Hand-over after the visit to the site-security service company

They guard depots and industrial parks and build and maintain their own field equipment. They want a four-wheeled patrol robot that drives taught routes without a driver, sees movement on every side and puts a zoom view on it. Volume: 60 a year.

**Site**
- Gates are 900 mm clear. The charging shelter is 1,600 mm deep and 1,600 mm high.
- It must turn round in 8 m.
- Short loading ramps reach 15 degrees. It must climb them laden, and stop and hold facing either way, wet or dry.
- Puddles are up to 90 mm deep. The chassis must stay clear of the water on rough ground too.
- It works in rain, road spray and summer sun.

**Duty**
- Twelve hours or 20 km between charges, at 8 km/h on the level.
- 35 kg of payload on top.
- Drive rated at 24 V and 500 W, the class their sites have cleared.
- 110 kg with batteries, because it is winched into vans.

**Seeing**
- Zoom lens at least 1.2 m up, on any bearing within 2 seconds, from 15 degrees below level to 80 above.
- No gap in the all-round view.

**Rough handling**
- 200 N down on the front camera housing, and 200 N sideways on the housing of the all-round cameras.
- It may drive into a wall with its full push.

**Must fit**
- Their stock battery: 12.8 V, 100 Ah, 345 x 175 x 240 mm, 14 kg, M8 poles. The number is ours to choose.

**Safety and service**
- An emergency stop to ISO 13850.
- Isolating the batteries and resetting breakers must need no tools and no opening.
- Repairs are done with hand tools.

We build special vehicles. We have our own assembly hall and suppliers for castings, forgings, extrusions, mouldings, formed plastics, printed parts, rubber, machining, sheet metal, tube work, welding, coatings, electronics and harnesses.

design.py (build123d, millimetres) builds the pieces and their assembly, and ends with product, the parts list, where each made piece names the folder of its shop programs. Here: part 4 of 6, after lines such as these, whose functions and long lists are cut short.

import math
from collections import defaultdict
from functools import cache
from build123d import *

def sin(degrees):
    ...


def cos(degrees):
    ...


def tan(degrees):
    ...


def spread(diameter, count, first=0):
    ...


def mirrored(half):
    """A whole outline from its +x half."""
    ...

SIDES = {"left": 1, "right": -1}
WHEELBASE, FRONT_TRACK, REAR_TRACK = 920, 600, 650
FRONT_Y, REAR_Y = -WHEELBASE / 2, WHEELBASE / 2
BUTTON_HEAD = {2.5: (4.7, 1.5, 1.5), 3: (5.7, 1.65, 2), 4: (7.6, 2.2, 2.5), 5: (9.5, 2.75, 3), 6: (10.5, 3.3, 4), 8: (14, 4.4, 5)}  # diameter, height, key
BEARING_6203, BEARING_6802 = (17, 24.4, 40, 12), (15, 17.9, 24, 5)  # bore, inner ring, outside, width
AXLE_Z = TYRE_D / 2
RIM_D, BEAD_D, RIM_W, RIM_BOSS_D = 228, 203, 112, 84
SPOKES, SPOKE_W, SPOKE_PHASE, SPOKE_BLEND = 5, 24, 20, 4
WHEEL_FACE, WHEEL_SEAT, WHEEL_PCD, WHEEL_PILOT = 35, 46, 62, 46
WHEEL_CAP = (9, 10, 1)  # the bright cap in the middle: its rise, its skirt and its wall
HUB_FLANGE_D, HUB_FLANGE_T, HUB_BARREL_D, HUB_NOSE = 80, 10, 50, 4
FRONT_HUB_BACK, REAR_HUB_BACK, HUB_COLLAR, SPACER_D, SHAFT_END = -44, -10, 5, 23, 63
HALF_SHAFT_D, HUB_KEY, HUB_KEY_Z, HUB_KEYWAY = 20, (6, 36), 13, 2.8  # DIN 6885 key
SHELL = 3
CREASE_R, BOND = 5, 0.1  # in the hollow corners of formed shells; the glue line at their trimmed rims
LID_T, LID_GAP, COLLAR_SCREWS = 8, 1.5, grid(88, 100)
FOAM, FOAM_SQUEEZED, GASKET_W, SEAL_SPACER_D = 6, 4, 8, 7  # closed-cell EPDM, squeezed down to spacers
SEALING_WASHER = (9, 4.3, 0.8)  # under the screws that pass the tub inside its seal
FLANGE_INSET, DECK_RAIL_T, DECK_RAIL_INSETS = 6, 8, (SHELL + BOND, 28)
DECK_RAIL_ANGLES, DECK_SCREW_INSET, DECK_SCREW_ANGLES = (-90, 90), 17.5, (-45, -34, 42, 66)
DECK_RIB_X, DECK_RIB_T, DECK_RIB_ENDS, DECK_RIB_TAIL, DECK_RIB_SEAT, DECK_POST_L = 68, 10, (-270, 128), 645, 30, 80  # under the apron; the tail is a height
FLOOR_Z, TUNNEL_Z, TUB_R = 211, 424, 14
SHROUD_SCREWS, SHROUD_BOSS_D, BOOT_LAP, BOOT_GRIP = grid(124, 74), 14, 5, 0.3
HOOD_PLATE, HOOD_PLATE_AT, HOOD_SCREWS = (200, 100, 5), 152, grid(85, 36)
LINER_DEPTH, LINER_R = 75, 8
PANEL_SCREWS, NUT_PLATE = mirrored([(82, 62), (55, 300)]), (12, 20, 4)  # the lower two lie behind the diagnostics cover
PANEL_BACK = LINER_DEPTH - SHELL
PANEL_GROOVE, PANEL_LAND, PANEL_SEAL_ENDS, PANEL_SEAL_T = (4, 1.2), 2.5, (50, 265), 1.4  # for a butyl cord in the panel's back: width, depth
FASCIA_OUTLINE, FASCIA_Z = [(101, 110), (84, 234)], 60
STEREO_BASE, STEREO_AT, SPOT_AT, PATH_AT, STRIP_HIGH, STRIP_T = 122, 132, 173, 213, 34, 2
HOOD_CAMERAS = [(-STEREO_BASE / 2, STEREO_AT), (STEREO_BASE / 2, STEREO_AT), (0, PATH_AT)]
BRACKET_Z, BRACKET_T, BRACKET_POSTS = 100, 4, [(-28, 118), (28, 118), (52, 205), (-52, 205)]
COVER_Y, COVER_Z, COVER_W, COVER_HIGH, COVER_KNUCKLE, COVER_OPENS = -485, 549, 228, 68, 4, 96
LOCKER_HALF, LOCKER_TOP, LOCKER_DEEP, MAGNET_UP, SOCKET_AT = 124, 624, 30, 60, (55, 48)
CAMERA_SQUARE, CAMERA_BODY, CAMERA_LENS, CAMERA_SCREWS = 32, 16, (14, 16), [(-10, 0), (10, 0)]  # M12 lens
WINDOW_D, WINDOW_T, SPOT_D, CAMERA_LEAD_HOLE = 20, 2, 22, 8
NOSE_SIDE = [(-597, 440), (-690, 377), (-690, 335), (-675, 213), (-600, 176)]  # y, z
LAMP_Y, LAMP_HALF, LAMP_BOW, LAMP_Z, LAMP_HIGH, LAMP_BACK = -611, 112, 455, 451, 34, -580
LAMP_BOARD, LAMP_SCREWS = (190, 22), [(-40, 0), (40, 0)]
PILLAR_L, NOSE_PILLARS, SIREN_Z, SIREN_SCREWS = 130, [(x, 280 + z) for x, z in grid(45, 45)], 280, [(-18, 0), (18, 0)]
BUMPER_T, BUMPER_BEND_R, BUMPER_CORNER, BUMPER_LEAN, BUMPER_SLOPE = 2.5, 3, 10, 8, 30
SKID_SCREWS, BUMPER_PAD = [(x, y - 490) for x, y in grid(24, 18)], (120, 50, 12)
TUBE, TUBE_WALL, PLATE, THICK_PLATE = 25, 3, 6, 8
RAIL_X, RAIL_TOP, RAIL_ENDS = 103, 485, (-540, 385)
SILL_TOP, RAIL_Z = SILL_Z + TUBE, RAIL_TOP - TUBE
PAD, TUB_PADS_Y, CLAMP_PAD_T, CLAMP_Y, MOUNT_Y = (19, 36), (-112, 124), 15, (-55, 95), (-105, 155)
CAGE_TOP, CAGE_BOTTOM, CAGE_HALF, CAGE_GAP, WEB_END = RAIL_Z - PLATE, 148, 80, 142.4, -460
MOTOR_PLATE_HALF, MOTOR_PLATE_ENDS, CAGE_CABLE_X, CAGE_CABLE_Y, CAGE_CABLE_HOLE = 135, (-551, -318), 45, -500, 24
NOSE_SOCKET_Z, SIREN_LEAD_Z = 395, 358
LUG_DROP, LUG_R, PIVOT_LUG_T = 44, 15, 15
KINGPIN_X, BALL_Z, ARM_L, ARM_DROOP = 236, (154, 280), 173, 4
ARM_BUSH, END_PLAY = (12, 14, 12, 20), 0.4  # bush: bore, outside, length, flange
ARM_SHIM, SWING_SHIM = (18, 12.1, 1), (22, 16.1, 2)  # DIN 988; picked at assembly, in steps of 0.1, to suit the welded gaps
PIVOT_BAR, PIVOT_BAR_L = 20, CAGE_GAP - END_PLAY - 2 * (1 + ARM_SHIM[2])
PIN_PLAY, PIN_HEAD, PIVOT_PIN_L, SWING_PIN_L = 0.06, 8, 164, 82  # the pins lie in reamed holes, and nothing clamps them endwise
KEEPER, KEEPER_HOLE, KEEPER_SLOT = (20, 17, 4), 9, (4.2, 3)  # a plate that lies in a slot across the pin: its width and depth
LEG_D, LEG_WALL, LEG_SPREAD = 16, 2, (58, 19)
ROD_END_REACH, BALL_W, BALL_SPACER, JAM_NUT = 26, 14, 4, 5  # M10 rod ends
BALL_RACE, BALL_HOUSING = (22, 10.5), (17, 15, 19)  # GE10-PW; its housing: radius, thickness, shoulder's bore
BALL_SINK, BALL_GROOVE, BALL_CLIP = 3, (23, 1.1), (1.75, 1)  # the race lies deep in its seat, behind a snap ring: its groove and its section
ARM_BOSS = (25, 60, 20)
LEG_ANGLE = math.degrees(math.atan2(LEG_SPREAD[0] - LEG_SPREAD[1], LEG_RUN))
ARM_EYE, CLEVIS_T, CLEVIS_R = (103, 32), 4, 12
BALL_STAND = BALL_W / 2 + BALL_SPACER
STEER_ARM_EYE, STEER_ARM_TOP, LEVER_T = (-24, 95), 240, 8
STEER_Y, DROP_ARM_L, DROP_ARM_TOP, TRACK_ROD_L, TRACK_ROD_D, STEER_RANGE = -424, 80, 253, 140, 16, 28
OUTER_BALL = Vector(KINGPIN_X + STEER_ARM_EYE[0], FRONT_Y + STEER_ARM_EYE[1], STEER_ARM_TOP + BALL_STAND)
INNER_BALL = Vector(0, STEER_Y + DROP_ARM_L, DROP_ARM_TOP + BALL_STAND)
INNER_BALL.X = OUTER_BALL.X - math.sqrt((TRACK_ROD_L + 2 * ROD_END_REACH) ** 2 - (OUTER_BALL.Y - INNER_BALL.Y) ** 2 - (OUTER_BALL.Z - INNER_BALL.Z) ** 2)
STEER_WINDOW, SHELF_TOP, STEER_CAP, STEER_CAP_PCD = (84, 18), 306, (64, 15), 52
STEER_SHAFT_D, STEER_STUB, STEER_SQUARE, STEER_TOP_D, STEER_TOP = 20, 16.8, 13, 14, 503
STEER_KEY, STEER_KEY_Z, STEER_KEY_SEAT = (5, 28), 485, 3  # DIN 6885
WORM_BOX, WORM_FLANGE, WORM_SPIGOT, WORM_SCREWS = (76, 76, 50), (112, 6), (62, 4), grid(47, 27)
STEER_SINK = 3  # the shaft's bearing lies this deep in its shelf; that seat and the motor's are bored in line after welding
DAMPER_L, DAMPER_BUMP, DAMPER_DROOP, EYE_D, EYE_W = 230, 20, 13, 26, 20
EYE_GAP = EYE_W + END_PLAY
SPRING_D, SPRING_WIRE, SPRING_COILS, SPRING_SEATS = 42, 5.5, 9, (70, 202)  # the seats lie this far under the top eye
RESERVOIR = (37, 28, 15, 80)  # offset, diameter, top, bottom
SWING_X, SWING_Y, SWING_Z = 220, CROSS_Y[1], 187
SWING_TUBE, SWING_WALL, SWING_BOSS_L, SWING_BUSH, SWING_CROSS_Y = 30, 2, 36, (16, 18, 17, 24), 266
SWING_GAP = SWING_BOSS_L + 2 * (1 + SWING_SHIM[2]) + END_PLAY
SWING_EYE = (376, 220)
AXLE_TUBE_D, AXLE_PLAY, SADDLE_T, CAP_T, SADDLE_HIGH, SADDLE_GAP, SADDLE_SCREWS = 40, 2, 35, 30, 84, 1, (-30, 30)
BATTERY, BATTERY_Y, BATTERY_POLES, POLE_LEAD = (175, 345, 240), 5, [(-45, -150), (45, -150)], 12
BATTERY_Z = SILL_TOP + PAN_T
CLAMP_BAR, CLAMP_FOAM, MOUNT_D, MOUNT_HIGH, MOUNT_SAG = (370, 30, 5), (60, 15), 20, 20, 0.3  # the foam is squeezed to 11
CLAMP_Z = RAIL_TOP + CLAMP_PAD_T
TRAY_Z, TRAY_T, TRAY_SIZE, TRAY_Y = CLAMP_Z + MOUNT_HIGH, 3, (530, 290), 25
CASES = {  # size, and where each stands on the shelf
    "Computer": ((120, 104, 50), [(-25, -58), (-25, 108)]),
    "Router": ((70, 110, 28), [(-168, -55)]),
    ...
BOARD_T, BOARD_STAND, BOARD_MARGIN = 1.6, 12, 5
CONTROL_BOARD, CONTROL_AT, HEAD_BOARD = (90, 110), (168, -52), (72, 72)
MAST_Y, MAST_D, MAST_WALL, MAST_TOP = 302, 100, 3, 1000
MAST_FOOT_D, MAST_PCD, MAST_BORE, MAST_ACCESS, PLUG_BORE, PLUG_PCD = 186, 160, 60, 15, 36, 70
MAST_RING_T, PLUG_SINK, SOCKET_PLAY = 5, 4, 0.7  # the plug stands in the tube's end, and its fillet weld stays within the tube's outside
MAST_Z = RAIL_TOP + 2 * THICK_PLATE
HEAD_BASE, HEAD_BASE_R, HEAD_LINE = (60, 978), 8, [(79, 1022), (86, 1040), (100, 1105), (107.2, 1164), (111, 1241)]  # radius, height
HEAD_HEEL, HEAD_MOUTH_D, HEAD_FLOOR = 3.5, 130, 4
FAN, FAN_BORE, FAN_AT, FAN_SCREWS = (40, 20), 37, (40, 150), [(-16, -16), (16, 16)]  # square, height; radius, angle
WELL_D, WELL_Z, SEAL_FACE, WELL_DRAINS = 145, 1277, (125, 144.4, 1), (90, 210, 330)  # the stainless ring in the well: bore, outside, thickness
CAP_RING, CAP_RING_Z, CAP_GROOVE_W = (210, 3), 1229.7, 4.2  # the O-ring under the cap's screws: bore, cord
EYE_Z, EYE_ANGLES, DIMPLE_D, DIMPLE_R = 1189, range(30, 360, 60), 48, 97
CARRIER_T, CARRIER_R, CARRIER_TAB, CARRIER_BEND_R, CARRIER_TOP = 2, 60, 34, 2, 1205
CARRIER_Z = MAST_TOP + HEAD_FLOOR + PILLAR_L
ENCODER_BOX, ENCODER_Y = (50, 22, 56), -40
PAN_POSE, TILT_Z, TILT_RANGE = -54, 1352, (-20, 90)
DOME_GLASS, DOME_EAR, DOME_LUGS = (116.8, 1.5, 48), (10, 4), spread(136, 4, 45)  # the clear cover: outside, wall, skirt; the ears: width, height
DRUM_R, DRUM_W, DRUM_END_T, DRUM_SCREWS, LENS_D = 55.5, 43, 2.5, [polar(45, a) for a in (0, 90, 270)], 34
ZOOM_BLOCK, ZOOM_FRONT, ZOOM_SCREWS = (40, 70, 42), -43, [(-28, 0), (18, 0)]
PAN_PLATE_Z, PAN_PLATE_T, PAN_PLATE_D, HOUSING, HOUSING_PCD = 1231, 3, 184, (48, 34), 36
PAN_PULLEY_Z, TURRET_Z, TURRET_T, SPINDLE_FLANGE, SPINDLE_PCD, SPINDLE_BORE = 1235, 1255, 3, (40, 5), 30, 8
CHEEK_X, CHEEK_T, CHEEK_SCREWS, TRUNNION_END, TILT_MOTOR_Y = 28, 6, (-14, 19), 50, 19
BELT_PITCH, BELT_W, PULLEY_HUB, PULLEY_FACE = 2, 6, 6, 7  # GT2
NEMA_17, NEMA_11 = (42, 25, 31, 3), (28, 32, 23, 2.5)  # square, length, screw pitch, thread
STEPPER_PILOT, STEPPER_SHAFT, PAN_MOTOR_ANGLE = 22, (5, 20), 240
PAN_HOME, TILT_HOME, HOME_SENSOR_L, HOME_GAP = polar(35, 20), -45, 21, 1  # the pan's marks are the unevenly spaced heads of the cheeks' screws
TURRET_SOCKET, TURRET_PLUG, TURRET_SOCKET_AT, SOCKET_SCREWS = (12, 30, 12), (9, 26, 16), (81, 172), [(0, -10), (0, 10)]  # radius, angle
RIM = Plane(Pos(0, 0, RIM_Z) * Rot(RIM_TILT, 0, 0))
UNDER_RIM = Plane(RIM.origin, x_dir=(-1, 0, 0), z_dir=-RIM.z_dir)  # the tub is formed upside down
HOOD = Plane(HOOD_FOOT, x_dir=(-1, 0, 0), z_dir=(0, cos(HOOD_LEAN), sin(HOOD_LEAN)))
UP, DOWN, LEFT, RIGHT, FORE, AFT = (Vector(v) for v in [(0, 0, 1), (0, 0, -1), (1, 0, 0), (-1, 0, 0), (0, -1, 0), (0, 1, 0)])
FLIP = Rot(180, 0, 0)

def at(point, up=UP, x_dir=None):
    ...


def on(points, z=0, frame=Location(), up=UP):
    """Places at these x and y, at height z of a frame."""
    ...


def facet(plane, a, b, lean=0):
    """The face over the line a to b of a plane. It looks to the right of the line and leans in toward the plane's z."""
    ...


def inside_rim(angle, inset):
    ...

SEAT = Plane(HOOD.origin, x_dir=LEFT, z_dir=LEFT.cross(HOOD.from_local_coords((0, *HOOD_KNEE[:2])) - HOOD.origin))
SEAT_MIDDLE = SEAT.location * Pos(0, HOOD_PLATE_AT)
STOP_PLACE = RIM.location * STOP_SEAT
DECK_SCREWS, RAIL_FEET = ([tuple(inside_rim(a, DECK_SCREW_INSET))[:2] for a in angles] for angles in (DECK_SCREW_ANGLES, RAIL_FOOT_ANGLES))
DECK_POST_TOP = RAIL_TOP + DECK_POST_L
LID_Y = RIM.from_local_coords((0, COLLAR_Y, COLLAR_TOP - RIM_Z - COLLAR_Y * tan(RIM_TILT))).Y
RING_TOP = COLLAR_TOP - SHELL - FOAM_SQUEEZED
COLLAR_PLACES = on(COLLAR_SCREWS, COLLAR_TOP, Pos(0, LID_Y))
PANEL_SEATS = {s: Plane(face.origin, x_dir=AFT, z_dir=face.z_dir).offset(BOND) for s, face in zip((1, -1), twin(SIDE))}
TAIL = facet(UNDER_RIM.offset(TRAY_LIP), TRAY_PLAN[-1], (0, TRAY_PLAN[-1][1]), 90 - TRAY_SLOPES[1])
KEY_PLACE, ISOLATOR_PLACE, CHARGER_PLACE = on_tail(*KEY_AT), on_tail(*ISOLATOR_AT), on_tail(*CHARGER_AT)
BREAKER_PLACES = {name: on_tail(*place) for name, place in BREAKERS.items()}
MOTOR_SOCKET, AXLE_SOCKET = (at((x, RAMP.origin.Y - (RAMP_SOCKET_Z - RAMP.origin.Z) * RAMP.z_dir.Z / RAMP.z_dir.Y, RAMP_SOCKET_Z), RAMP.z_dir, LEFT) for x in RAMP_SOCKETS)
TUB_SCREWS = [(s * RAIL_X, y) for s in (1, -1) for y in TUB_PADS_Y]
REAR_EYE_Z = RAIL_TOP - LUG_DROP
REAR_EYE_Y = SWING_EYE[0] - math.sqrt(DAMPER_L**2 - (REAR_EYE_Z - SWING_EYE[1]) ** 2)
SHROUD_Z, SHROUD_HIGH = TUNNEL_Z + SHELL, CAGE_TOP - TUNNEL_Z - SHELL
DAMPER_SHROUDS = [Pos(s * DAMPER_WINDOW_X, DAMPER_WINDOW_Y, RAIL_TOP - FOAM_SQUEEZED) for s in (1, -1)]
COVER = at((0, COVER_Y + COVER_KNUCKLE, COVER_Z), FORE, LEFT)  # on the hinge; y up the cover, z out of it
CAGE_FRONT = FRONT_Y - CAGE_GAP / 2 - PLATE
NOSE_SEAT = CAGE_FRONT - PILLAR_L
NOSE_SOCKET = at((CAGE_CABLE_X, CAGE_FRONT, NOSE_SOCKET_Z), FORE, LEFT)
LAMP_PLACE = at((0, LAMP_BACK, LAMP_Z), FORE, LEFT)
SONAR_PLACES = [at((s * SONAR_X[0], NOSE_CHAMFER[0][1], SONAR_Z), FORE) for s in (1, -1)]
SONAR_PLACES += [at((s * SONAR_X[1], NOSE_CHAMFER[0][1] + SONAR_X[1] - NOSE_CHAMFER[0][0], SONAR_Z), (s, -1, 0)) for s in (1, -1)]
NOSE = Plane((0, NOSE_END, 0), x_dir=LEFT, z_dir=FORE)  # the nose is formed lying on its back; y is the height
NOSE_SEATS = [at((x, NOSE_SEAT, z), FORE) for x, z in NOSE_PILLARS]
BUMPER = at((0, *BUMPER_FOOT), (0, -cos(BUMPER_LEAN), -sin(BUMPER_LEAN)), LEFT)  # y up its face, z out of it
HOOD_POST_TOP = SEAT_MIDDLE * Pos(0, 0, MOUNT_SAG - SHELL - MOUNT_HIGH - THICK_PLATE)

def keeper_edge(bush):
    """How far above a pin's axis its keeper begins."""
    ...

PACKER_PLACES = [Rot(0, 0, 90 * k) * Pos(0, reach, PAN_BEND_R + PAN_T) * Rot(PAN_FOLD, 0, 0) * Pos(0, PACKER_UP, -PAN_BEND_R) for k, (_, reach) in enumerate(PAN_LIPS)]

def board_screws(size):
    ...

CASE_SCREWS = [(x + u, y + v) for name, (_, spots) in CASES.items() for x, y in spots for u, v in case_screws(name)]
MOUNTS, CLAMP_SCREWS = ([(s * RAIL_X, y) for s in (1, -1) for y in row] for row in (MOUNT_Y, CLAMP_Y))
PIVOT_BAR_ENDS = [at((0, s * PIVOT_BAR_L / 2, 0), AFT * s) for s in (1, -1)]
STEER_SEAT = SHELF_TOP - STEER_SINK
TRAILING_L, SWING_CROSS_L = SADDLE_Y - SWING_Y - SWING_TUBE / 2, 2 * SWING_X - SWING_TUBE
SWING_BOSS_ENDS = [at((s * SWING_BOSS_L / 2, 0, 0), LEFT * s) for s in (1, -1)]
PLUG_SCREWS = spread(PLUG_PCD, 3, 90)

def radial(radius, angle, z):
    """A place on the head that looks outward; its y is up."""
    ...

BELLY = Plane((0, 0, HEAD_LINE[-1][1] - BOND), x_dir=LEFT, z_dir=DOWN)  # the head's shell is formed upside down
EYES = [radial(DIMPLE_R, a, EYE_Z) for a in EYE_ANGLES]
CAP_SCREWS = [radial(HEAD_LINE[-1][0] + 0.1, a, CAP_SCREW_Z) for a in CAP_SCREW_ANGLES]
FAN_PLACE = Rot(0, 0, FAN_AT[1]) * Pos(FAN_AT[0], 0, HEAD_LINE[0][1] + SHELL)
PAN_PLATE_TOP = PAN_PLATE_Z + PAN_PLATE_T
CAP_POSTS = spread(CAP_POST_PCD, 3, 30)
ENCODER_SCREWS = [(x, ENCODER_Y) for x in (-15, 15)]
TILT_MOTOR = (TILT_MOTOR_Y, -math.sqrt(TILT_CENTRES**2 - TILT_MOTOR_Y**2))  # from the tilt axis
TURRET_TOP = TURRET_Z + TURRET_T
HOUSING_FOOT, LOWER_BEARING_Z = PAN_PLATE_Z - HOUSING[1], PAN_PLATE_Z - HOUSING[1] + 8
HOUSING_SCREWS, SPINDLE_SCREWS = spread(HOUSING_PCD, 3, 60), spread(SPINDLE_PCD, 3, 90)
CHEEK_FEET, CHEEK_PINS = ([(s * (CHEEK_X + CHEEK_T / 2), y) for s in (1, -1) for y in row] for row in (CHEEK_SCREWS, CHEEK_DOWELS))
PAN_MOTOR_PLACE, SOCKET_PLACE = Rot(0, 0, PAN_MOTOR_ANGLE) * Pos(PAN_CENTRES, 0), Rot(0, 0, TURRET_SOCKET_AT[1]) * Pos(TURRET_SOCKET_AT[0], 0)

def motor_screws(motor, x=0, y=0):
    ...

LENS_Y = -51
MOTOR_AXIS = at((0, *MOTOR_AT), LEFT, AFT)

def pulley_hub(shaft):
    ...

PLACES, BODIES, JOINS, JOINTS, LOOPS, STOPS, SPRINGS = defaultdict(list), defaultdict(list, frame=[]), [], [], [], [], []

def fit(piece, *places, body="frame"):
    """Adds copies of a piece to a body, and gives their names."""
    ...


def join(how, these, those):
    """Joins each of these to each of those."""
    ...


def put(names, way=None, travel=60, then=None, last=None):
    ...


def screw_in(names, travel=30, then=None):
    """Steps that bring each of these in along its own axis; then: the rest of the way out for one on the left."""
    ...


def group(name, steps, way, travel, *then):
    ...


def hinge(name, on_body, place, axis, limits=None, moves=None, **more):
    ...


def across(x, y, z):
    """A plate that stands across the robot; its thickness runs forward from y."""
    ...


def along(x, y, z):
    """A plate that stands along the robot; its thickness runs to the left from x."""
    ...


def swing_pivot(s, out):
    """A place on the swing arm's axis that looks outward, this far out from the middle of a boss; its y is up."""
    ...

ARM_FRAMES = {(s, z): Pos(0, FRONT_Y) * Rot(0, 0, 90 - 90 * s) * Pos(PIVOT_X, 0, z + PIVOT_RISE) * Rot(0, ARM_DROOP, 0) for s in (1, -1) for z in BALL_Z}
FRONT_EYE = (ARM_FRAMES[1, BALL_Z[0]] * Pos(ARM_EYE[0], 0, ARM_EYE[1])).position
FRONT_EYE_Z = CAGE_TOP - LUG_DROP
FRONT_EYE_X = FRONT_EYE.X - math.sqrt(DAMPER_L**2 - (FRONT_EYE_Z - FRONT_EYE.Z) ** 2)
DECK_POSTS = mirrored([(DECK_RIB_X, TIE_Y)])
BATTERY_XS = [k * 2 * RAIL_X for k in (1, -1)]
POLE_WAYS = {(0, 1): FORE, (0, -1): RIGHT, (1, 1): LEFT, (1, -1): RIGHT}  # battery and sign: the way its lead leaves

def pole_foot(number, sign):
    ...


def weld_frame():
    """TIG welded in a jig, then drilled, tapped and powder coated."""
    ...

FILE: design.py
def fit_ports():
    """The steps that fit the tub with what is reached from outside: key, isolator, breakers and charging socket under the tail, and the sockets for the axle."""
    inside = lambda place: place * Pos(0, 0, -SHELL)
    sockets = fit("Key switch", KEY_PLACE) + fit("Charging socket", CHARGER_PLACE)
    sockets += fit("Motor socket", MOTOR_SOCKET) + fit("Motor plug", MOTOR_SOCKET) + fit("Axle socket", AXLE_SOCKET) + fit("Axle plug", AXLE_SOCKET)
    switches = fit("Battery isolator", inside(ISOLATOR_PLACE))
    for name, place in BREAKER_PLACES.items():
        switches += fit("Charge breaker" if "charge" in name else "Branch breaker", inside(place))
    nuts = fit("Panel nut", inside(KEY_PLACE) * FLIP, inside(AXLE_SOCKET) * FLIP, ISOLATOR_PLACE) + fit("Large panel nut", inside(CHARGER_PLACE) * FLIP, inside(MOTOR_SOCKET) * FLIP)
    return [*screw_in(sockets, 70), put(switches, -TAIL.z_dir, 70), *screw_in(nuts, 50), *screw_in(fit("Breaker boot", *BREAKER_PLACES.values()))]


def fit_tub():
    tub = fit("Tub", UNDER_RIM.location)
    panels = fit("Left panel", PANEL_SEATS[1].location) + fit("Right panel", PANEL_SEATS[-1].location)
    shrouds = fit("Cage shroud", Pos(0, FRONT_Y, SHROUD_Z)) + fit("Left damper shroud", DAMPER_SHROUDS[0]) + fit("Right damper shroud", DAMPER_SHROUDS[1])
    gaskets = fit("Cage gasket", Pos(0, FRONT_Y, CAGE_TOP - FOAM_SQUEEZED)) + fit("Damper gasket", *DAMPER_SHROUDS)
    seals = fit("Pivot boot", *on(mirrored([(SWING_X, SWING_Y)]), FLOOR_Z + SHELL)) + fit("Deck seal", RIM.location)
    join("glue", tub, panels + shrouds + seals)
    JOINS.extend([shroud, gasket, "glue"] for shroud, gasket in zip(shrouds, gaskets))
    washers = fit("Tub washer", *on(TUB_SCREWS, FLOOR_Z, up=DOWN))
    screws = fit("Tub screw", *on(TUB_SCREWS, FLOOR_Z - 1.6, up=DOWN)) + fit("Shroud screw", *on(SHROUD_SCREWS, TUNNEL_Z, Pos(0, FRONT_Y), DOWN))
    bench = [put(tub), *screw_in(panels), *fit_ports(), put(shrouds, UP, 120), put(gaskets, UP, 120), put(seals, UP, 340)]
    return [*group("tub", bench, DOWN, 420), *screw_in(washers), *screw_in(screws, 50)]


def fit_steering():
    axis, body = Pos(0, STEER_Y), "steering"
    bearing = fit("Inner ring 6203", axis * Pos(0, 0, STEER_SEAT), body=body) + fit("Outer ring 6203", axis * Pos(0, 0, STEER_SEAT))
    cap = fit("Bearing cap", axis * Pos(0, 0, SHELF_TOP))
    cap_screws = fit("Bearing cap screw", *on(spread(STEER_CAP_PCD, 4, 45), SHELF_TOP + STEER_CAP[1], axis))
    shaft, spacer = fit("Steering shaft", axis, body=body), fit("Steering spacer", axis * Pos(0, 0, DROP_ARM_TOP), body=body)
    arm, under = fit("Drop arm", axis * Pos(0, 0, DROP_ARM_TOP - LEVER_T), body=body), axis * Pos(0, 0, DROP_ARM_TOP - LEVER_T) * FLIP
    washer, screw = fit("Drop arm washer", under, body=body), fit("Drop arm screw", under * Pos(0, 0, 2), body=body)
    key = fit("Steering key", axis * at((STEER_TOP_D / 2 - STEER_KEY_SEAT, 0, STEER_KEY_Z), LEFT, UP), body=body)
    seat = axis * Pos(0, 0, RAIL_Z)
    motor = fit("Steering motor", seat) + fit("Steering output", seat, body=body) + fit("Steering encoder", seat * Pos(0, 0, WORM_BOX[2]))
    motor_screws = fit("Steering motor screw", *on(WORM_SCREWS, RAIL_Z + WORM_FLANGE[1], axis))
    join("press", bearing[:1], shaft)
    join("press", bearing[1:], cap)
    hinge(body, "frame", axis * Pos(0, 0, SHELF_TOP), UP, [-STEER_RANGE, STEER_RANGE])
    return [put(bearing, UP, STEER_SINK + 1, LEFT * 330), put(cap, UP, 14, LEFT * 330), *screw_in(cap_screws, 24), put(spacer, DOWN, 7, LEFT * 330), put(arm, AFT, 75, LEFT * 350),
            *group("steering shaft", [put(shaft), put(key, LEFT)], UP, 300), *screw_in(washer, 130), *screw_in(screw, 130), put(motor, UP, 100), *screw_in(motor_screws, 70)]


def arm_travel(pivot, eye, top):
    """How far an arm turns before its damper tops out and before it bottoms, in degrees."""
    a, b = math.dist(pivot, eye), math.dist(pivot, top)
    angle = lambda length: math.degrees(math.acos((a * a + b * b - length * length) / (2 * a * b)))
    return [round(angle(DAMPER_L) - angle(DAMPER_L + stroke), 2) for stroke in (DAMPER_DROOP, -DAMPER_BUMP)]


def eye_bolt(middle, axis, half, body):
    """An M10 screw and its nut through a clevis."""
    return fit("Eye bolt", at(middle + axis * half, axis), body=body), fit("Lock nut M10", at(middle - axis * half, -axis), body=body)


def fit_damper(name, top, bottom, pin, outward, arm, nut_way=None):
    """Hangs a damper on the frame; gives its steps, and those that pin it to its arm."""
    up = (top - bottom).normalized()
    place = at(top, up, outward - up * outward.dot(up))
    tube, rod = f"{name} damper", f"{name} damper rod"
    unit = fit("Damper body", place, body=tube) + fit("Damper reservoir", place * Pos(RESERVOIR[0], 0, 0), body=tube) + fit("Damper rod", place, body=rod)
    seats = [top - up * depth for depth in SPRING_SEATS]
    spring = fit("Damper spring", place * Pos(0, 0, -SPRING_SEATS[1]), body=rod)
    hinge(tube, "frame", place, pin)
    JOINTS.append({"name": f"{name} stroke", "type": "slide", "on": tube, "moves": rod, "at": seats[1], "axis": up, "range": [-DAMPER_DROOP, DAMPER_BUMP]})
    STOPS.extend({"joint": f"{name} stroke", "at": end, "between": [unit[0], unit[2]]} for end in (-DAMPER_DROOP, DAMPER_BUMP))
    LOOPS.append({"between": [rod, arm], "at": bottom, "axis": pin})
    SPRINGS.append({"copy": spring[0], "from": [tube, seats[0]], "to": [rod, seats[1]]})
    top_bolt, top_nut = eye_bolt(top, pin, EYE_GAP / 2 + PLATE, "frame")
    low_bolt, low_nut = eye_bolt(bottom, pin, EYE_GAP / 2 + CLEVIS_T, arm)
    return [put(unit + spring, -up, 300), *screw_in(top_bolt, 50), *screw_in(top_nut, 13.2, nut_way)], [*screw_in(low_bolt, 50), *screw_in(low_nut, 18, nut_way)]


def rod_end(place, body, ball_body):
    """A rod end with its jam nut; the ball stands upright on its bolt."""
    jam = fit("Jam nut", place * at((-ROD_END_REACH, 0, 0), LEFT), body=body)
    unit = fit("Rod end", place, body=body) + fit("Rod end ball", Pos(place.position), body=ball_body)
    return [put(jam, Plane(place).x_dir, 30), put(unit, Plane(place).x_dir, 60)]


def fit_pin(piece, place, bush, length):
    """A pivot pin, and the keeper that is screwed on the plate at this place."""
    seat = place * Pos(0, keeper_edge(bush))
    pin, keeper, screw = fit(piece, place), fit("Keeper", seat), fit("Screw M6x10", seat * Pos(0, KEEPER_HOLE, KEEPER[2]))
    return [*screw_in(pin, length + 10), put(keeper, Plane(place).x_dir, KEEPER[0] - 1, Plane(place).z_dir * 120), *screw_in(screw)]


def build_wishbone(frame, body, knuckle, lower):
    """The steps that build it on the bench, and those that pin it in the cage."""
    out, up, ball = Plane(frame).x_dir, Plane(frame).z_dir, frame * Pos(ARM_L, 0, 0)
    bar = fit("Pivot bar", frame, body=body)
    legs = fit("Wishbone leg", *[frame * Rot(turn, 0, 0) * Pos(PIVOT_BAR / 2, LEG_SPREAD[0]) * Rot(0, 0, -LEG_ANGLE) for turn in (0, 180)], body=body)
    boss = fit("Lower boss" if lower else "Wishbone boss", ball * Pos(-ROD_END_REACH - ARM_BOSS[0] / 2, 0, 0), body=body)
    bushes = fit("Wishbone bush", *[frame * end for end in PIVOT_BAR_ENDS], body=body)
    shims = fit("Wishbone shim", *[frame * at((0, s * CAGE_GAP / 2, 0), FORE * s) for s in (1, -1)])
    join("weld", legs, bar + boss)
    join("press", bushes, bar)
    bench = [put(bar), put(legs, out), put(boss, out)]
    if lower:
        lugs = fit("Wishbone lug", *[frame * across(0, y, 0) for y in (-EYE_GAP / 2, EYE_GAP / 2 + CLEVIS_T)], body=body)
        housing = fit("Ball housing", ball * Pos(0, 0, -BALL_RACE[1] / 2 - BALL_SINK), body=body)
        clip = fit("Ball joint clip", ball * Pos(0, 0, -(BALL_RACE[1] + BALL_GROOVE[1]) / 2), body=body)
        joint = fit("Ball joint race", ball, body=body) + fit("Ball joint ball", Pos(ball.position), body=knuckle)
        join("weld", boss, lugs + housing)
        join("press", joint[:1], housing)
        join("snap", clip, housing)
        bench += [put(lugs, UP), put(housing, out), put(joint, -up, 30), put(clip, -up, 30)]
    else:
        bench += rod_end(ball, body, knuckle)
    return bench + screw_in(bushes), [put(shims, out, 200), *fit_pin("Pivot pin", across(frame.position.X, CAGE_FRONT, frame.position.Z), ARM_BUSH, PIVOT_PIN_L)]


def wheel_frame(s, track, y):
    return at((s * track / 2, y, AXLE_Z), LEFT * s, (0, -cos(SPOKE_PHASE), sin(SPOKE_PHASE)))


def fit_wheel(frame, body):
    tyre = fit("Tyre", at(frame.position, Plane(frame).z_dir, DOWN), body=body)
    rim = fit("Rim", frame, body=body)
    cap = fit("Wheel cap", frame * Pos(0, 0, RIM_W / 2 - WHEEL_CAP[1]), body=body)
    join("press", cap, rim)
    return [*screw_in(tyre + rim, 160), *screw_in(fit("Wheel screw", *on(spread(WHEEL_PCD, SPOKES), WHEEL_SEAT, frame), body=body), 40), *screw_in(cap)]


def fit_front_corner(side, s):
    out, knuckle, wheel, track = LEFT * s, f"{side} knuckle", f"{side} front wheel", f"{side} track rod"
    lower, upper = f"{side} lower arm", f"{side} upper arm"
    flipped = lambda p: Vector(s * p.X, p.Y, p.Z)
    low_frame, high_frame = (ARM_FRAMES[s, z] for z in BALL_Z)
    low_ball, high_ball = (Vector(s * KINGPIN_X, FRONT_Y, z) for z in BALL_Z)
    top, bottom = Vector(s * FRONT_EYE_X, FRONT_Y, FRONT_EYE_Z), flipped(FRONT_EYE)
    hinge(lower, "frame", low_frame, FORE * s, arm_travel(low_frame.position, bottom, top))
    hinge(upper, "frame", high_frame, FORE * s)
    JOINTS.append({"name": knuckle, "type": "ball", "on": lower, "moves": knuckle, "at": low_ball, "axis": UP})
    LOOPS.append({"between": [upper, knuckle], "type": "ball", "at": high_ball, "axis": UP})
    hang, pin_damper = fit_damper(f"{side} front", top, bottom, FORE, out, lower)
    high_bench, high_pin = build_wishbone(high_frame, upper, knuckle, False)
    low_bench, low_pin = build_wishbone(low_frame, lower, knuckle, True)
    steps = [*hang, *group(upper, high_bench, (bottom - top).normalized(), 260), *high_pin, *group(lower, low_bench, DOWN, 120), *low_pin, *pin_damper]

    kingpin, frame = Pos(s * KINGPIN_X, FRONT_Y, AXLE_Z), wheel_frame(s, FRONT_TRACK, FRONT_Y)
    upright, axle = fit("Upright", kingpin, body=knuckle), fit("Stub axle", frame, body=knuckle)
    lever = fit("Steering arm", at((s * KINGPIN_X, FRONT_Y, STEER_ARM_TOP - LEVER_T * (s > 0)), UP * s, out), body=knuckle)
    join("weld", upright, lever)
    join("press", upright, axle)
    steps += group(knuckle, [put(upright), put(lever, AFT), put(axle, -out, 160)], out, 200)
    ends = [at(ball, way) for ball, way in ((high_ball, UP), (low_ball, DOWN))]
    steps.append(put(fit("Ball spacer", *[end * Pos(0, 0, -BALL_STAND) for end in ends], body=knuckle), out, 200))
    steps += screw_in(fit("Ball spacer", *[end * Pos(0, 0, BALL_W / 2) for end in ends], body=knuckle), 20)
    steps += screw_in(fit("Ball joint screw", *[end * Pos(0, 0, BALL_STAND) for end in ends], body=knuckle), 45)

    width = BEARING_6203[3]
    hub, spacer = fit("Front hub", frame, body=wheel), fit("Hub spacer", frame * Pos(0, 0, FRONT_HUB_BACK + width), body=knuckle)
    seats = [frame * Pos(0, 0, z) for z in (FRONT_HUB_BACK, WHEEL_FACE - width)]
    inner, outer = fit("Inner ring 6203", *seats, body=knuckle), fit("Outer ring 6203", *seats, body=wheel)
    collars = fit("Hub collar", frame * Pos(0, 0, FRONT_HUB_BACK - HUB_COLLAR), frame * Pos(0, 0, WHEEL_FACE), body=knuckle)
    join("press", outer, hub)
    bench = [put(hub), put([inner[0], outer[0]], -out, 30), put(spacer, out, 90), put([inner[1], outer[1]], out, 30)]
    steps += [put(collars[:1], out, 130), *group(f"{side} hub", bench, out, 130), put(collars[1:], out, 40), *screw_in(fit("Axle nut", frame * Pos(0, 0, WHEEL_FACE + HUB_COLLAR), body=knuckle))]
    hinge(wheel, knuckle, frame, LEFT)

    inside, outside = flipped(INNER_BALL), flipped(OUTER_BALL)
    run = (outside - inside).normalized()
    tilted = lambda ball, way: at(ball, UP - run * run.Z, way)
    rod = fit("Track rod", at((inside + outside) / 2, run), body=track)
    bench = [put(rod), *rod_end(tilted(inside, -run), track, "steering"), *rod_end(tilted(outside, run), track, knuckle)]
    JOINTS.append({"name": track, "type": "ball", "on": "steering", "moves": track, "at": inside, "axis": run})
    LOOPS.append({"between": [track, knuckle], "type": "ball", "at": outside, "axis": UP})
    pins = [(Pos(inside), "steering"), (Pos(outside), knuckle)]
    each = lambda piece, place: [fit(piece, pin * place, body=body)[0] for pin, body in pins]
    steps += [put(each("Ball spacer", Pos(0, 0, -BALL_STAND)), UP, 20), *group(track, bench, UP, 8, out * 450), put(each("Ball spacer", Pos(0, 0, BALL_W / 2)), UP, 20)]
    steps += [*screw_in(each("Eye bolt", Pos(0, 0, BALL_STAND)), 50), *screw_in(each("Lock nut M10", Pos(0, 0, -BALL_STAND - LEVER_T) * FLIP), 20)]
    return steps, fit_wheel(frame, wheel)


def fit_rear_axle():
    body, pivot, middle = "swing arm", Pos(0, SWING_Y, SWING_Z), Pos(0, REAR_Y, AXLE_Z)
    hinge(body, "frame", pivot, LEFT, arm_travel((SWING_Y, SWING_Z), SWING_EYE, (REAR_EYE_Y, REAR_EYE_Z)))
    cross = fit("Swing cross tube", at((-SWING_CROSS_L / 2, SWING_CROSS_Y, SWING_Z), LEFT, FORE), body=body)
    motor = middle * MOTOR_AXIS
    unit = fit("Transaxle case", middle, body=body) + fit("Drive motor", motor, body=body) + fit("Drive brake", motor, body=body)
    welding, bushing, clamping, hang, pinning, wheels = [put(cross)], [], [], [], [], []
    for side, s in SIDES.items():
        out, x, wheel = LEFT * s, s * SWING_X, f"{side} rear wheel"
        tube = fit("Trailing tube", at((x, SWING_Y + SWING_TUBE / 2, SWING_Z), AFT, LEFT), body=body)
        boss, saddle = fit("Swing boss", Pos(x, SWING_Y, SWING_Z), body=body), fit("Axle saddle", at((x, REAR_Y, AXLE_Z), LEFT, DOWN), body=body)
        lugs = fit("Swing lug", *[along(x + u, *SWING_EYE) for u in (EYE_GAP / 2, -EYE_GAP / 2 - CLEVIS_T)], body=body)
        bushes = fit("Swing bush", *[Pos(x, SWING_Y, SWING_Z) * end for end in SWING_BOSS_ENDS], body=body)
        shims = fit("Swing shim", swing_pivot(s, -SWING_GAP / 2), swing_pivot(s, SWING_GAP / 2 - SWING_SHIM[2]))
        cap = fit("Axle cap", at((x, REAR_Y, AXLE_Z), LEFT, UP), body=body)
        cap_screws = fit("Axle cap screw", *[at((x, REAR_Y + SADDLE_GAP / 2 + CAP_T, AXLE_Z + z), AFT) for z in SADDLE_SCREWS], body=body)
        join("weld", tube, cross + boss + saddle + lugs)
        join("press", bushes, boss)
        join("clamp", unit[:1], saddle + cap)
        frame = wheel_frame(s, REAR_TRACK, REAR_Y)
        unit += fit("Half shaft", frame, body=wheel)
        key, hub = fit("Hub key", frame * at((HALF_SHAFT_D / 2 - 3.5, 0, HUB_KEY_Z), LEFT, UP), body=wheel), fit("Rear hub", frame, body=wheel)
        washer, nut = (fit(name, frame * Pos(0, 0, WHEEL_FACE + HUB_NOSE + z), body=wheel) for name, z in (("Hub washer", 0), ("Axle nut", 3)))
        hinge(wheel, body, frame, LEFT)
        welding += [put(tube, out), put(boss, FORE), put(saddle, AFT), put(lugs, UP)]
        bushing += screw_in(bushes)
        clamping += [put(cap, AFT), *screw_in(cap_screws, 55), *screw_in(key, 20), put(hub, out, 80), *screw_in(washer), *screw_in(nut)]
        top, low = fit_damper(f"{side} rear", Vector(x, REAR_EYE_Y, REAR_EYE_Z), Vector(x, *SWING_EYE), out, AFT, body, DOWN * 450)
        hang += top
        pinning += [put(shims, DOWN, 60), *fit_pin("Swing pin", swing_pivot(s, SWING_GAP / 2 + PIVOT_LUG_T), SWING_BUSH, SWING_PIN_L), *low]
        wheels += fit_wheel(frame, wheel)
    return [*hang, *group(body, [*welding, *bushing, put(unit, AFT, 120), *clamping], DOWN, 250), *pinning], wheels


def fit_siren():
    siren = fit("Siren", across(0, CAGE_FRONT, SIREN_Z))
    screws = fit("Siren screw", *[at((x, CAGE_FRONT + PLATE, SIREN_Z), AFT) for x, _ in SIREN_SCREWS])
    bung, bush = fit("Cage grommet", Pos(CAGE_CABLE_X, CAGE_CABLE_Y, RAIL_Z)), fit("Cage cable bush", across(CAGE_CABLE_X, CAGE_FRONT, SIREN_LEAD_Z))
    coupling, nut = fit("Nose socket", NOSE_SOCKET) + fit("Nose plug", NOSE_SOCKET), fit("Panel nut", NOSE_SOCKET * Pos(0, 0, -PLATE) * FLIP)
    join("snap", ["Motor plate-1"], bung)
    join("glue", bush, ["Front bulkhead-1"])
    return [put(siren, FORE), *screw_in(screws, 170), *screw_in(bung + bush), *screw_in(coupling), *screw_in(nut, 14, LEFT * 150)]


def fit_nose():
    pillars = fit("Pillar", *[at((x, CAGE_FRONT, z), FORE) for x, z in NOSE_PILLARS])
    nose, sonars = fit("Nose", NOSE.location), fit("Ultrasonic sensor", *SONAR_PLACES)
    blocks, housing = fit("Nose block", *[across(x, NOSE_SEAT, SIREN_Z) for x, _ in NOSE_PILLARS[:2]]), fit("Lamp housing", Location())
    board, lens = fit("Lamp board", LAMP_PLACE * Pos(0, 0, 3)), fit("Lamp lens", across(0, LAMP_Y, LAMP_Z))
    board_screws = fit("Tapping screw", *on(LAMP_SCREWS, 3 + BOARD_T, LAMP_PLACE))
    washers, screws = (fit(name, *[seat * Pos(0, 0, z) for seat in NOSE_SEATS]) for name, z in (("Nose washer", 5), ("Nose screw", 6.6)))
    bumper, skid_screws = fit("Bumper", BUMPER), fit("Skid screw", *on(SKID_SCREWS, CAGE_BOTTOM - BUMPER_T, up=DOWN))
    face = facet(Plane.YZ, *NOSE_SIDE[2:4])
    pad = fit("Bumper pad", at(Axis((0, 0, SIREN_Z), FORE).intersect(face), face.z_dir, LEFT))
    join("glue", nose, sonars + blocks + housing + pad)
    join("glue", housing, lens)  # in silicone, which is cut to reach the lamp's board
    bench = [put(nose), *screw_in(sonars), put(blocks, AFT, 180), put(housing, FORE, 120), put(board, FORE), *screw_in(board_screws, 40), put(lens + pad, FORE, 30)]
    # The nose's plug is made and parted while the nose is held 100 forward.
    return [*screw_in(pillars), *group("nose", bench, -RIM.y_dir, 220), *screw_in(washers, 40), *screw_in(screws, 40), put(bumper, FORE, 280), *screw_in(skid_screws)]


def fit_board(piece, size, frame, thickness):
    """A board on four spacers over a plate whose top is at this frame: the spacers' steps, then the board's."""
    spots = board_screws(size)
    spacers, under = fit("Board spacer", *on(spots, 0, frame)), fit("Screw M3x8" if thickness > 2 else "Screw M3x6", *on(spots, -thickness, frame, DOWN))
    board, over = fit(piece, frame * Pos(0, 0, BOARD_STAND)), fit("Screw M3x6", *on(spots, BOARD_STAND + BOARD_T, frame))
    return [*screw_in(spacers), *screw_in(under)], [put(board, UP, 120), *screw_in(over)]


def fit_electrics():
    packers = fit("Battery packer", *[pan * place for pan in PLACES["Battery pan"] for place in PACKER_PLACES])
    JOINS.extend([f"Battery pan-{k // len(PACKER_PLACES) + 1}", strip, "glue"] for k, strip in enumerate(packers))
    steps = [*screw_in(packers, 20), put(fit("Battery", *on([(x, BATTERY_Y) for x in BATTERY_XS], BATTERY_Z)), UP, 320)]
    boots = fit("Pole boot", *[at(pole_foot(*which), UP, way) for which, way in POLE_WAYS.items()])
    JOINS.extend([f"Battery-{number + 1}", boot, "press"] for (number, _), boot in zip(POLE_WAYS, boots))
    steps.append(put(boots, UP))
    reach = (CLAMP_BAR[0] - CLAMP_FOAM[0]) / 2 - 3
    for y in CLAMP_Y:
        bar, pads = fit("Battery clamp", Pos(0, y, CLAMP_Z)), fit("Battery pad", *on([(k * reach, y) for k in (1, -1)], (BATTERY_Z + BATTERY[2] + CLAMP_Z - CLAMP_FOAM[1]) / 2))
        join("glue", bar, pads)
        steps += group(bar[0], [put(bar), put(pads, DOWN)], UP, 80)
    steps += screw_in(fit("Clamp screw", *on(CLAMP_SCREWS, CLAMP_Z + CLAMP_BAR[2])) + fit("Rubber mount", *on(MOUNTS, CLAMP_Z)))
    units = [copy for name, (_, spots) in CASES.items() for copy in fit(name, *on(spots, TRAY_Z + TRAY_T))]
    spacers, board = fit_board("Control board", CONTROL_BOARD, Pos(*CONTROL_AT, TRAY_Z + TRAY_T), TRAY_T)
    bench = [put(fit("Electronics shelf", Pos(0, 0, TRAY_Z))), put(units, UP), *screw_in(fit("Case screw", *on(CASE_SCREWS, TRAY_Z, up=DOWN))), *spacers, *board]
    return [*steps, *group("shelf", bench, UP, 80), *screw_in(fit("Screw M6x10", *on(MOUNTS, TRAY_Z + TRAY_T)))]


MAST = Pos(0, MAST_Y)


def fit_mast():
    foot, tube = fit("Mast foot", MAST * Pos(0, 0, MAST_Z - THICK_PLATE)), fit("Mast tube", MAST * Pos(0, 0, MAST_Z))
    plug = fit("Mast plug", MAST * Pos(0, 0, MAST_TOP - THICK_PLATE))
    collar = fit("Mast ring", Pos(0, LID_Y, RING_TOP - MAST_RING_T))
    lid, gasket = fit("Collar lid", Pos(0, LID_Y, RING_TOP)), fit("Collar gasket", Pos(0, LID_Y, RING_TOP))
    spacers = fit("Seal spacer", *on(COLLAR_SCREWS, RING_TOP, Pos(0, LID_Y)))
    join("weld", tube, foot + collar + plug)
    join("glue", collar, lid + gasket + spacers)
    return [*group("mast", [put(foot), put(tube, UP), put(collar, UP, 340), put(plug, UP)], UP, 100), *screw_in(fit("Mast screw", *on(spread(MAST_PCD, 6), MAST_Z, MAST)), 220),
            put(lid, UP, 340), put(gasket, UP, 340), *screw_in(spacers)]

def build_camera_panel():
    frame, back = HOOD.location, HOOD.z_dir
    panel, seat = fit("Camera panel", frame), FASCIA_Z + STRIP_T
    windows = fit("Camera window", *on(HOOD_CAMERAS, seat, frame))
    strips = fit("Stereo strip", frame * Pos(0, 0, FASCIA_Z)) + fit("Path strip", frame * Pos(0, 0, FASCIA_Z))
    spot = fit("Spot lamp", *on([(0, SPOT_AT)], FASCIA_Z, frame, DOWN))
    socket = fit("Diagnostics socket", COVER * Pos(*SOCKET_AT, COVER_KNUCKLE - LOCKER_DEEP))
    catches = [(s * (COVER_W / 2 - 11), MAGNET_UP) for s in (1, -1)]
    magnets = fit("Magnet", *on(catches, COVER_KNUCKLE - SHELL - 3, COVER))
    cover, strikes = fit("Diagnostics cover", COVER, body="cover"), fit("Strike washer", *on(catches, COVER_KNUCKLE - SHELL, COVER), body="cover")
    pins = fit("Hinge pin", *[COVER * at((s * (LOCKER_HALF - 20), 0, 0), LEFT * s) for s in (1, -1)])
    bracket = fit("Camera bracket", frame * Pos(0, 0, BRACKET_Z))
    cameras = fit("Board camera", *[frame * Pos(x, y, BRACKET_Z) * FLIP for x, y in HOOD_CAMERAS])
    camera_screws = fit("Screw M3x8", *on([(x + u, y) for x, y in HOOD_CAMERAS for u, _ in CAMERA_SCREWS], BRACKET_Z + BRACKET_T, frame))
    bracket_screws = fit("Long tapping screw", *on(BRACKET_POSTS, BRACKET_Z + BRACKET_T, frame))
    seal = fit("Panel seal", frame * Pos(0, 0, PANEL_BACK - PANEL_GROOVE[1]))
    join("glue", panel, windows + strips + spot + socket + magnets + pins + seal)
    join("glue", cover, strikes)
    hinge("cover", "frame", COVER, LEFT, [0, COVER_OPENS], holds_by=[magnets[0], strikes[0]])
    return [put(panel), put(windows + spot, -back), put(strips, -back), put(socket + magnets, FORE), *group("cover", [put(cover), put(strikes, AFT)], FORE, 40), *screw_in(pins),
            *group("hood cameras", [put(bracket), put(cameras, -back), *screw_in(camera_screws)], back, 60), *screw_in(bracket_screws), put(seal, back)]


def fit_deck():
    deck, rail_seat = fit("Deck", RIM.location), RIM.location * Pos(0, 0, FOAM_SQUEEZED)
    rails = fit("Deck rail", rail_seat, rail_seat * Pos(0, 0, DECK_RAIL_T) * Rot(0, 180, 0))
    inserts, spacers = fit("Insert", *on(mirrored(DECK_SCREWS), 0, rail_seat, DOWN)), fit("Seal spacer", *on(mirrored(DECK_SCREWS), 0, rail_seat, DOWN))
    feet = fit("Seal spacer", *on(mirrored(RAIL_FEET), 0, rail_seat, DOWN))
    closers = fit("Rail closer", *[rail_seat * Pos(inside_rim(a, sum(DECK_RAIL_INSETS) / 2)) for a in DECK_RAIL_ANGLES])
    ribs = fit("Deck rib", *[along(x - DECK_RIB_T / 2, 0, 0) for x, _ in DECK_POSTS])
    buffers = fit("Rubber mount", *on(mirrored([(RAIL_X, 0)]), THICK_PLATE, HOOD_POST_TOP), *on(DECK_POSTS, DECK_POST_TOP + THICK_PLATE))
    stop, stop_nut = fit("Stop button", STOP_PLACE) + fit("Stop plug", STOP_PLACE), fit("Panel nut", STOP_PLACE * Pos(0, 0, -SHELL) * FLIP)
    under_plate = SEAT_MIDDLE * Pos(0, 0, SHELL) * FLIP
    hood, plate, seal = fit("Hood", HOOD.location), fit("Hood plate", SEAT_MIDDLE * Pos(0, 0, SHELL)), fit("Hood seal", under_plate)
    coupling, coupling_nut = fit("Hood socket", under_plate) + fit("Hood plug", under_plate), fit("Panel nut", SEAT_MIDDLE * Pos(0, 0, SHELL + HOOD_PLATE[2]))
    hood_screws = fit("Hood screw", *on(HOOD_SCREWS, -SHELL, SEAT_MIDDLE, DOWN))
    liner, nut_plates = fit("Hood liner", HOOD.location), fit("Nut plate", *on(PANEL_SCREWS, LINER_DEPTH + BOND, HOOD.location))
    panel, panel_screws = build_camera_panel(), fit("Screw M3x10", *on(PANEL_SCREWS, PANEL_BACK - SHELL, HOOD.location, DOWN))
    for these, those in ((deck, rails + ribs), (rails, closers), (hood, plate + liner), (plate, seal), (liner, nut_plates)):
        join("glue", these, those)
    for k in (0, 1):
        join("press", [rails[k]], inserts[4 * k:4 * k + 4])  # set in hot
        join("glue", [rails[k]], spacers[4 * k:4 * k + 4] + feet[k * len(RAIL_FEET):(k + 1) * len(RAIL_FEET)])
    mouth = -HOOD.z_dir
    hood_bench = [put(hood), put(plate, SEAT.z_dir, 4, mouth * 260), *screw_in(seal), *screw_in(coupling), put(coupling_nut, SEAT.z_dir, 14, mouth * 260),
                  *group("liner", [put(liner), *screw_in(nut_plates)], mouth, 100), *group("camera panel", panel, mouth, 130),
                  *screw_in(panel_screws[1:3], 100), {**put(panel_screws[::3], mouth, 100), "aside": {copy: FORE * 120 + UP * 60 for copy in BODIES["cover"]}}]  # the cover is swung open
    footed = [put(rails), *screw_in(inserts), *screw_in(spacers + feet)]
    bench = [put(deck), put(ribs, DOWN, 200), *group("deck rails", footed, -RIM.z_dir, 200), put(closers, -RIM.z_dir, 200), *screw_in(stop, 70), *screw_in(stop_nut, 70),
             *group("hood", hood_bench, SEAT.z_dir, 80), *screw_in(hood_screws)]
    # The deck comes off, over the head, only for repairs: breakers and isolator are worked from outside.
    # The hood's and the stop button's plugs are made and parted while it is held 200 up; their leads reach 350 up.
    return [*screw_in(buffers), *group("deck", bench, UP, 45, AFT * (MAST_Y - LID_Y), UP * 915),
            *screw_in(fit("Sealing washer", *on(mirrored(DECK_SCREWS), -SHELL, RIM.location, DOWN)), 20, LEFT * 260),
            *screw_in(fit("Deck screw", *on(mirrored(DECK_SCREWS), -SHELL - SEALING_WASHER[2], RIM.location, DOWN)), 20, LEFT * 260), *screw_in(fit("Deck screw", *COLLAR_PLACES))]


def fit_head():
    base, shell = fit("Head base", MAST), fit("Head shell", MAST * BELLY.location)
    bezels, windows = fit("Camera bezel", *[MAST * eye for eye in EYES]), fit("Camera window", *[MAST * eye * Pos(0, 0, -WINDOW_T) for eye in EYES])
    pillars = fit("Pillar", *on(PLUG_SCREWS, MAST_TOP + HEAD_FLOOR, MAST))
    top = MAST * Pos(0, 0, CARRIER_Z + CARRIER_T)
    carrier, tabs = fit("Camera carrier", MAST * Pos(0, 0, CARRIER_Z)), [MAST * radial(CARRIER_R, a, EYE_Z) for a in EYE_ANGLES]
    cameras = fit("Head camera", *tabs)
    camera_screws = fit("Screw M3x6", *[place for tab in tabs for place in on(CAMERA_SCREWS, -CARRIER_T, tab, DOWN)])
    encoder, encoder_screws = fit("Video encoder", MAST * Pos(0, ENCODER_Y, CARRIER_Z)), fit("Screw M3x8", *on(ENCODER_SCREWS, 0, top))
    spacers, board = fit_board("Head board", HEAD_BOARD, top, CARRIER_T)
    fan, fan_screws = fit("Fan", MAST * FAN_PLACE), fit("Fan screw", *on(FAN_SCREWS, FAN[1], MAST * FAN_PLACE))
    air_filter = fit("Air filter", MAST * Pos(0, 0, HEAD_BASE[1]))
    join("glue", shell, base + bezels)
    join("press", air_filter, base)
    JOINS.extend([bezel, window, "glue"] for bezel, window in zip(bezels, windows))
    bench = [put(carrier), *screw_in(cameras), *screw_in(camera_screws, 12), *spacers, put(encoder, DOWN), *screw_in(encoder_screws)]
    housing = [put(shell), put(base, DOWN), put(fan, UP, 230), *screw_in(fan_screws, 230), *screw_in(bezels), *screw_in(windows)]
    return [*group("head shell", housing, UP, 60), *screw_in(pillars, 260), *group("camera carrier", bench, UP, 200),
            *screw_in(fit("Screw M6x10", *on(PLUG_SCREWS, 0, top))), *board, {"put": air_filter, "in_place": "wound"}]


TURRET = MAST * Rot(0, 0, PAN_POSE)
TILT = TURRET * Pos(0, 0, TILT_Z)
PAN_HOME_TIP = TURRET_Z - BUTTON_HEAD[3][1] - HOME_GAP


def fit_pulley(name, place, shaft, body):
    """A pulley and its set screw."""
    return fit(name, place, body=body), fit("Set screw", place * at((pulley_hub(shaft), 0, PULLEY_HUB / 2), LEFT), body=body)


def fit_ptz():
    side, ahead, width = Plane(TURRET).x_dir, -Plane(TURRET).y_dir, BEARING_6802[3]
    drum, zoom = fit("Drum", TILT, body="tilt"), fit("Zoom block", TILT, body="tilt")
    window = fit("Zoom window", TILT * at((0, LENS_Y + WINDOW_T, 0), FORE), body="tilt")
    faces = [TILT * at((0, 0, 0), LEFT * s, AFT) for s in (1, -1)]
    ends = fit("Drum end", *faces, body="tilt")
    end_screws = [fit("Tapping screw", *on(DRUM_SCREWS, DRUM_W / 2 + DRUM_END_T, face), body="tilt") for face in faces]
    zoom_screws = fit("Screw M3x8", *on(ZOOM_SCREWS, DRUM_W / 2 + DRUM_END_T, faces[0]), body="tilt")
    join("glue", drum, window)
    steps = [put(drum), put(window, ahead), put(ends[:1], side), *screw_in(end_screws[0]), put(zoom, -side), *screw_in(zoom_screws), put(ends[1:], -side), *screw_in(end_screws[1])]

    cheeks = fit("Motor cheek", TILT * along(CHEEK_X, 0, 0), body="pan") + fit("Sensor cheek", TILT * along(-CHEEK_X - CHEEK_T, 0, 0), body="pan")
    seats = [face * Pos(0, 0, CHEEK_X) for face in faces]
    inner, outer = fit("Inner ring 6802", *seats, body="tilt"), fit("Outer ring 6802", *seats, body="pan")
    join("press", outer[:1], cheeks[:1])
    for k, way in enumerate((side, -side)):
        join("press", [inner[k]], [ends[k]])
        steps += group(cheeks[k], [put([cheeks[k]]), put([inner[k], outer[k]], -way, 20)], way, 40)
    mount = TILT * along(CHEEK_X, *TILT_MOTOR)
    motor = fit("Tilt motor", mount, body="pan") + fit("Tilt motor shaft", mount, body="tilt rotor")
    washers, motor_fixings = (fit(name, *on(motor_screws(NEMA_11), CHEEK_T + z, mount), body="pan") for name, z in (("Tilt motor washer", 0), ("Screw M2.5x10", 0.5)))
    large, large_screw = fit_pulley("Tilt pulley", TILT * at((TRUNNION_END, 0, 0), RIGHT, UP), BEARING_6802[0], "tilt")
    small, small_screw = fit_pulley("Tilt motor pulley", TILT * at((TRUNNION_END, *TILT_MOTOR), RIGHT, FORE), STEPPER_SHAFT[0], "tilt rotor")
    middle = PULLEY_HUB + 1 + PULLEY_FACE / 2
    tilt_belt = fit("Tilt belt", TILT * at((TRUNNION_END - middle, 0, 0), LEFT, (0, *TILT_MOTOR)), body="pan")
    tilt_home = fit("Home sensor", TILT * at((0.8 - CHEEK_X, 0, TILT_HOME), LEFT), body="pan")
    bush = fit("Cheek cable bush", TILT * at((-CHEEK_X - CHEEK_T, 0, TILT_MOTOR[1]), RIGHT), body="pan")
    join("glue", bush, cheeks[1:])
    tilt_nut = fit("Sensor nut", TILT * at((-CHEEK_X - CHEEK_T, 0, TILT_HOME), RIGHT), body="pan")
    steps += [put(motor, -side, 22, DOWN * 60), *screw_in(washers), *screw_in(motor_fixings), put(large + small, side), *screw_in(large_screw + small_screw, 10),
              {"put": tilt_belt, "in_place": "wound"},  # endless; it goes on together with its pulleys
              put(tilt_home, -side), *screw_in(tilt_nut + bush)]

    spindle, collar = fit("Pan spindle", TURRET, body="pan"), fit("Pan collar", TURRET * Pos(0, 0, PAN_PLATE_Z), body="pan")
    large, large_screw = fit_pulley("Pan pulley", TURRET * Pos(0, 0, PAN_PULLEY_Z), BEARING_6802[0], "pan")
    housing = fit("Pan housing", MAST * Pos(0, 0, HOUSING_FOOT))
    seats = [MAST * Pos(0, 0, z) for z in (PAN_PLATE_Z - width, LOWER_BEARING_Z)]
    inner, outer = fit("Inner ring 6802", *seats, body="pan"), fit("Outer ring 6802", *seats)
    join("press", outer, housing)
    join("glue", inner, spindle)  # medium-strength retaining compound, which a puller parts
    mount, holder = (MAST * place * Pos(0, 0, PAN_PLATE_Z) for place in (PAN_MOTOR_PLACE, SOCKET_PLACE))
    motor = fit("Pan motor", mount) + fit("Pan motor shaft", mount, body="pan rotor")
    small, small_screw = fit_pulley("Pan motor pulley", mount * Pos(0, 0, PAN_PULLEY_Z - PAN_PLATE_Z), STEPPER_SHAFT[0], "pan rotor")
    coupling = fit("Turret socket", holder) + fit("Turret plug", holder * Pos(0, 0, -TURRET_SOCKET[2]))
    clip = fit("Circlip", TURRET * Pos(0, 0, LOWER_BEARING_Z - 1.05), body="pan")
    join("snap", clip, spindle)
    bench = [put(housing), put([inner[0], outer[0]], UP), put([inner[1], outer[1]], DOWN), put(fit("Pan plate", MAST * Pos(0, 0, PAN_PLATE_Z)), UP), put(coupling, DOWN),
             *screw_in(fit("Screw M3x8", *on(HOUSING_SCREWS, PAN_PLATE_TOP, MAST), *on(SOCKET_SCREWS, PAN_PLATE_T, holder))),
             put(fit("Home sensor", MAST * Pos(*PAN_HOME, PAN_HOME_TIP)), UP), *screw_in(fit("Sensor nut", MAST * Pos(*PAN_HOME, PAN_PLATE_TOP))),
             *group("spindle", [put(spindle), put(large, DOWN), *screw_in(large_screw, 25), put(collar, DOWN)], UP, 70), put(clip, DOWN, 20),
             put(motor, DOWN), put(small, UP), *screw_in(small_screw, 10),
             {"put": fit("Pan belt", MAST * Rot(0, 0, PAN_MOTOR_ANGLE) * Pos(0, 0, PAN_PULLEY_Z + middle)), "in_place": "wound"},  # endless; it goes on with the motor slid in
             *screw_in(fit("Screw M3x8", *on(motor_screws(NEMA_17), PAN_PLATE_T, mount)))]  # tightened once the motor is drawn out

    plate, dowels = fit("Turret plate", TURRET * Pos(0, 0, TURRET_Z), body="pan"), fit("Dowel", *on(CHEEK_PINS, TURRET_Z, TURRET), body="pan")
    bush = fit("Spindle cable bush", TURRET * Pos(0, 0, TURRET_TOP), body="pan")
    slip = fit("Slip ring", MAST * Pos(0, 0, HOUSING_FOOT)) + fit("Slip ring rotor", MAST * Pos(0, 0, HOUSING_FOOT + 1), body="pan")
    dome, glass = fit("Dome", TILT, body="pan"), fit("Dome glass", TILT, body="pan")
    cap, seal_face = fit("Head cap", MAST), fit("Seal face", MAST * Pos(0, 0, WELL_Z))
    v_ring = fit("V-ring", TURRET * Pos(0, 0, WELL_Z + SEAL_FACE[2]), body="pan")
    join("glue", cap, seal_face)
    join("press", dowels, plate)
    join("glue", bush, plate)
    join("glue", slip[1:], spindle)
    join("glue", glass, dome)  # in silicone, all round the slot
    join("press", v_ring, dome)
    bench += [*group("turret plate", [put(plate), *screw_in(dowels)], UP, 30), put(bush, UP), *screw_in(fit("Screw M3x6", *on(SPINDLE_SCREWS, TURRET_TOP, TURRET), body="pan")),
              *group("yoke", steps, UP, 40), *screw_in(fit("Screw M3x8", *on(CHEEK_FEET, TURRET_Z, TURRET, DOWN), body="pan"), 90),
              put(slip, DOWN, 30), *screw_in(fit("Screw M3x8", *on(HOUSING_SCREWS, HOUSING_FOOT - 2.5, MAST, DOWN))),
              *group("dome", [put(dome), put(glass, DOWN, 170)], UP, 170), *screw_in(fit("Screw M3x8", *on(DOME_LUGS, TURRET_TOP + DOME_EAR[1], TURRET), body="pan")),
              *group("cap", [put(cap), put(seal_face, UP)], UP, 200), *screw_in(fit("Tapping screw", *on(CAP_POSTS, PAN_PLATE_Z, MAST, DOWN))),
              put(v_ring, UP, 145), put(fit("Cap O-ring", MAST * Pos(0, 0, CAP_RING_Z)), DOWN)]
    hinge("pan", "frame", MAST * Pos(0, 0, PAN_PLATE_Z), UP)
    hinge("pan rotor", "frame", mount, UP)
    hinge("tilt", "pan", TILT, -side, list(TILT_RANGE))
    hinge("tilt rotor", "pan", TILT * along(CHEEK_X, *TILT_MOTOR), -side)
    # The turret's plug is made while the unit is held 150 over the shell; its loom then folds down beside the camera carrier.
    return [*group("pan-tilt unit", bench, UP, 90), *screw_in(fit("Long tapping screw", *[MAST * place for place in CAP_SCREWS]))]


def assembly_order():
    steps = [*weld_frame(), *fit_tub(), *fit_siren(), *fit_steering()]
    corners = [fit_front_corner(side, s) for side, s in SIDES.items()] + [fit_rear_axle()]
    steps += [step for corner, _ in corners for step in corner]
    steps += [*fit_nose(), *fit_electrics(), *fit_mast(), *fit_head(), *fit_ptz(), *fit_deck()]
    return steps + [step for _, wheel in corners for step in wheel]


def copies(piece, shape):
    return [place * shape for place in PLACES[piece]]


# ================================================================ wiring
BEND = 4  # a cable's bend radius, in diameters
HEAVY, MEDIUM = 7, 5  # over the insulation of 10 and 6 mm2
SHELF_Z = TRAY_Z + TRAY_T
SOCKET_Z = SHELF_Z + 14


def spot(frame, *point):
    return (frame * Pos(*point)).position


def cable(d, colour, *corners):
    """A cable from corner to corner, rounded at each. A corner lies on the frame, unless it is a body and a point."""
    held = [c if isinstance(c, tuple) and isinstance(c[0], str) else ("frame", c) for c in corners]
    bodies, points = [body for body, _ in held], [Vector(point) for _, point in held]
    legs = [b - a for a, b in zip(points, points[1:])]
    through = [[bodies[0], points[0], legs[0].normalized()]]
    for body, corner, before, after in zip(bodies[1:], points[1:], legs, legs[1:]):
        reach = max(BEND * d * tan(before.get_angle(after) / 2), d)
        through += [[body, corner + leg.normalized() * way * reach, leg.normalized()] for leg, way in ((before, -1), (after, 1))]
    return {"d": d, "finish": f"{colour} rubber", "through": [*through, [bodies[-1], points[-1], legs[-1].normalized()]]}


def lead(point, way, length):
    """A terminal, and the first corner out from it."""
    return [Vector(point), Vector(point) + Vector(way).normalized() * length]
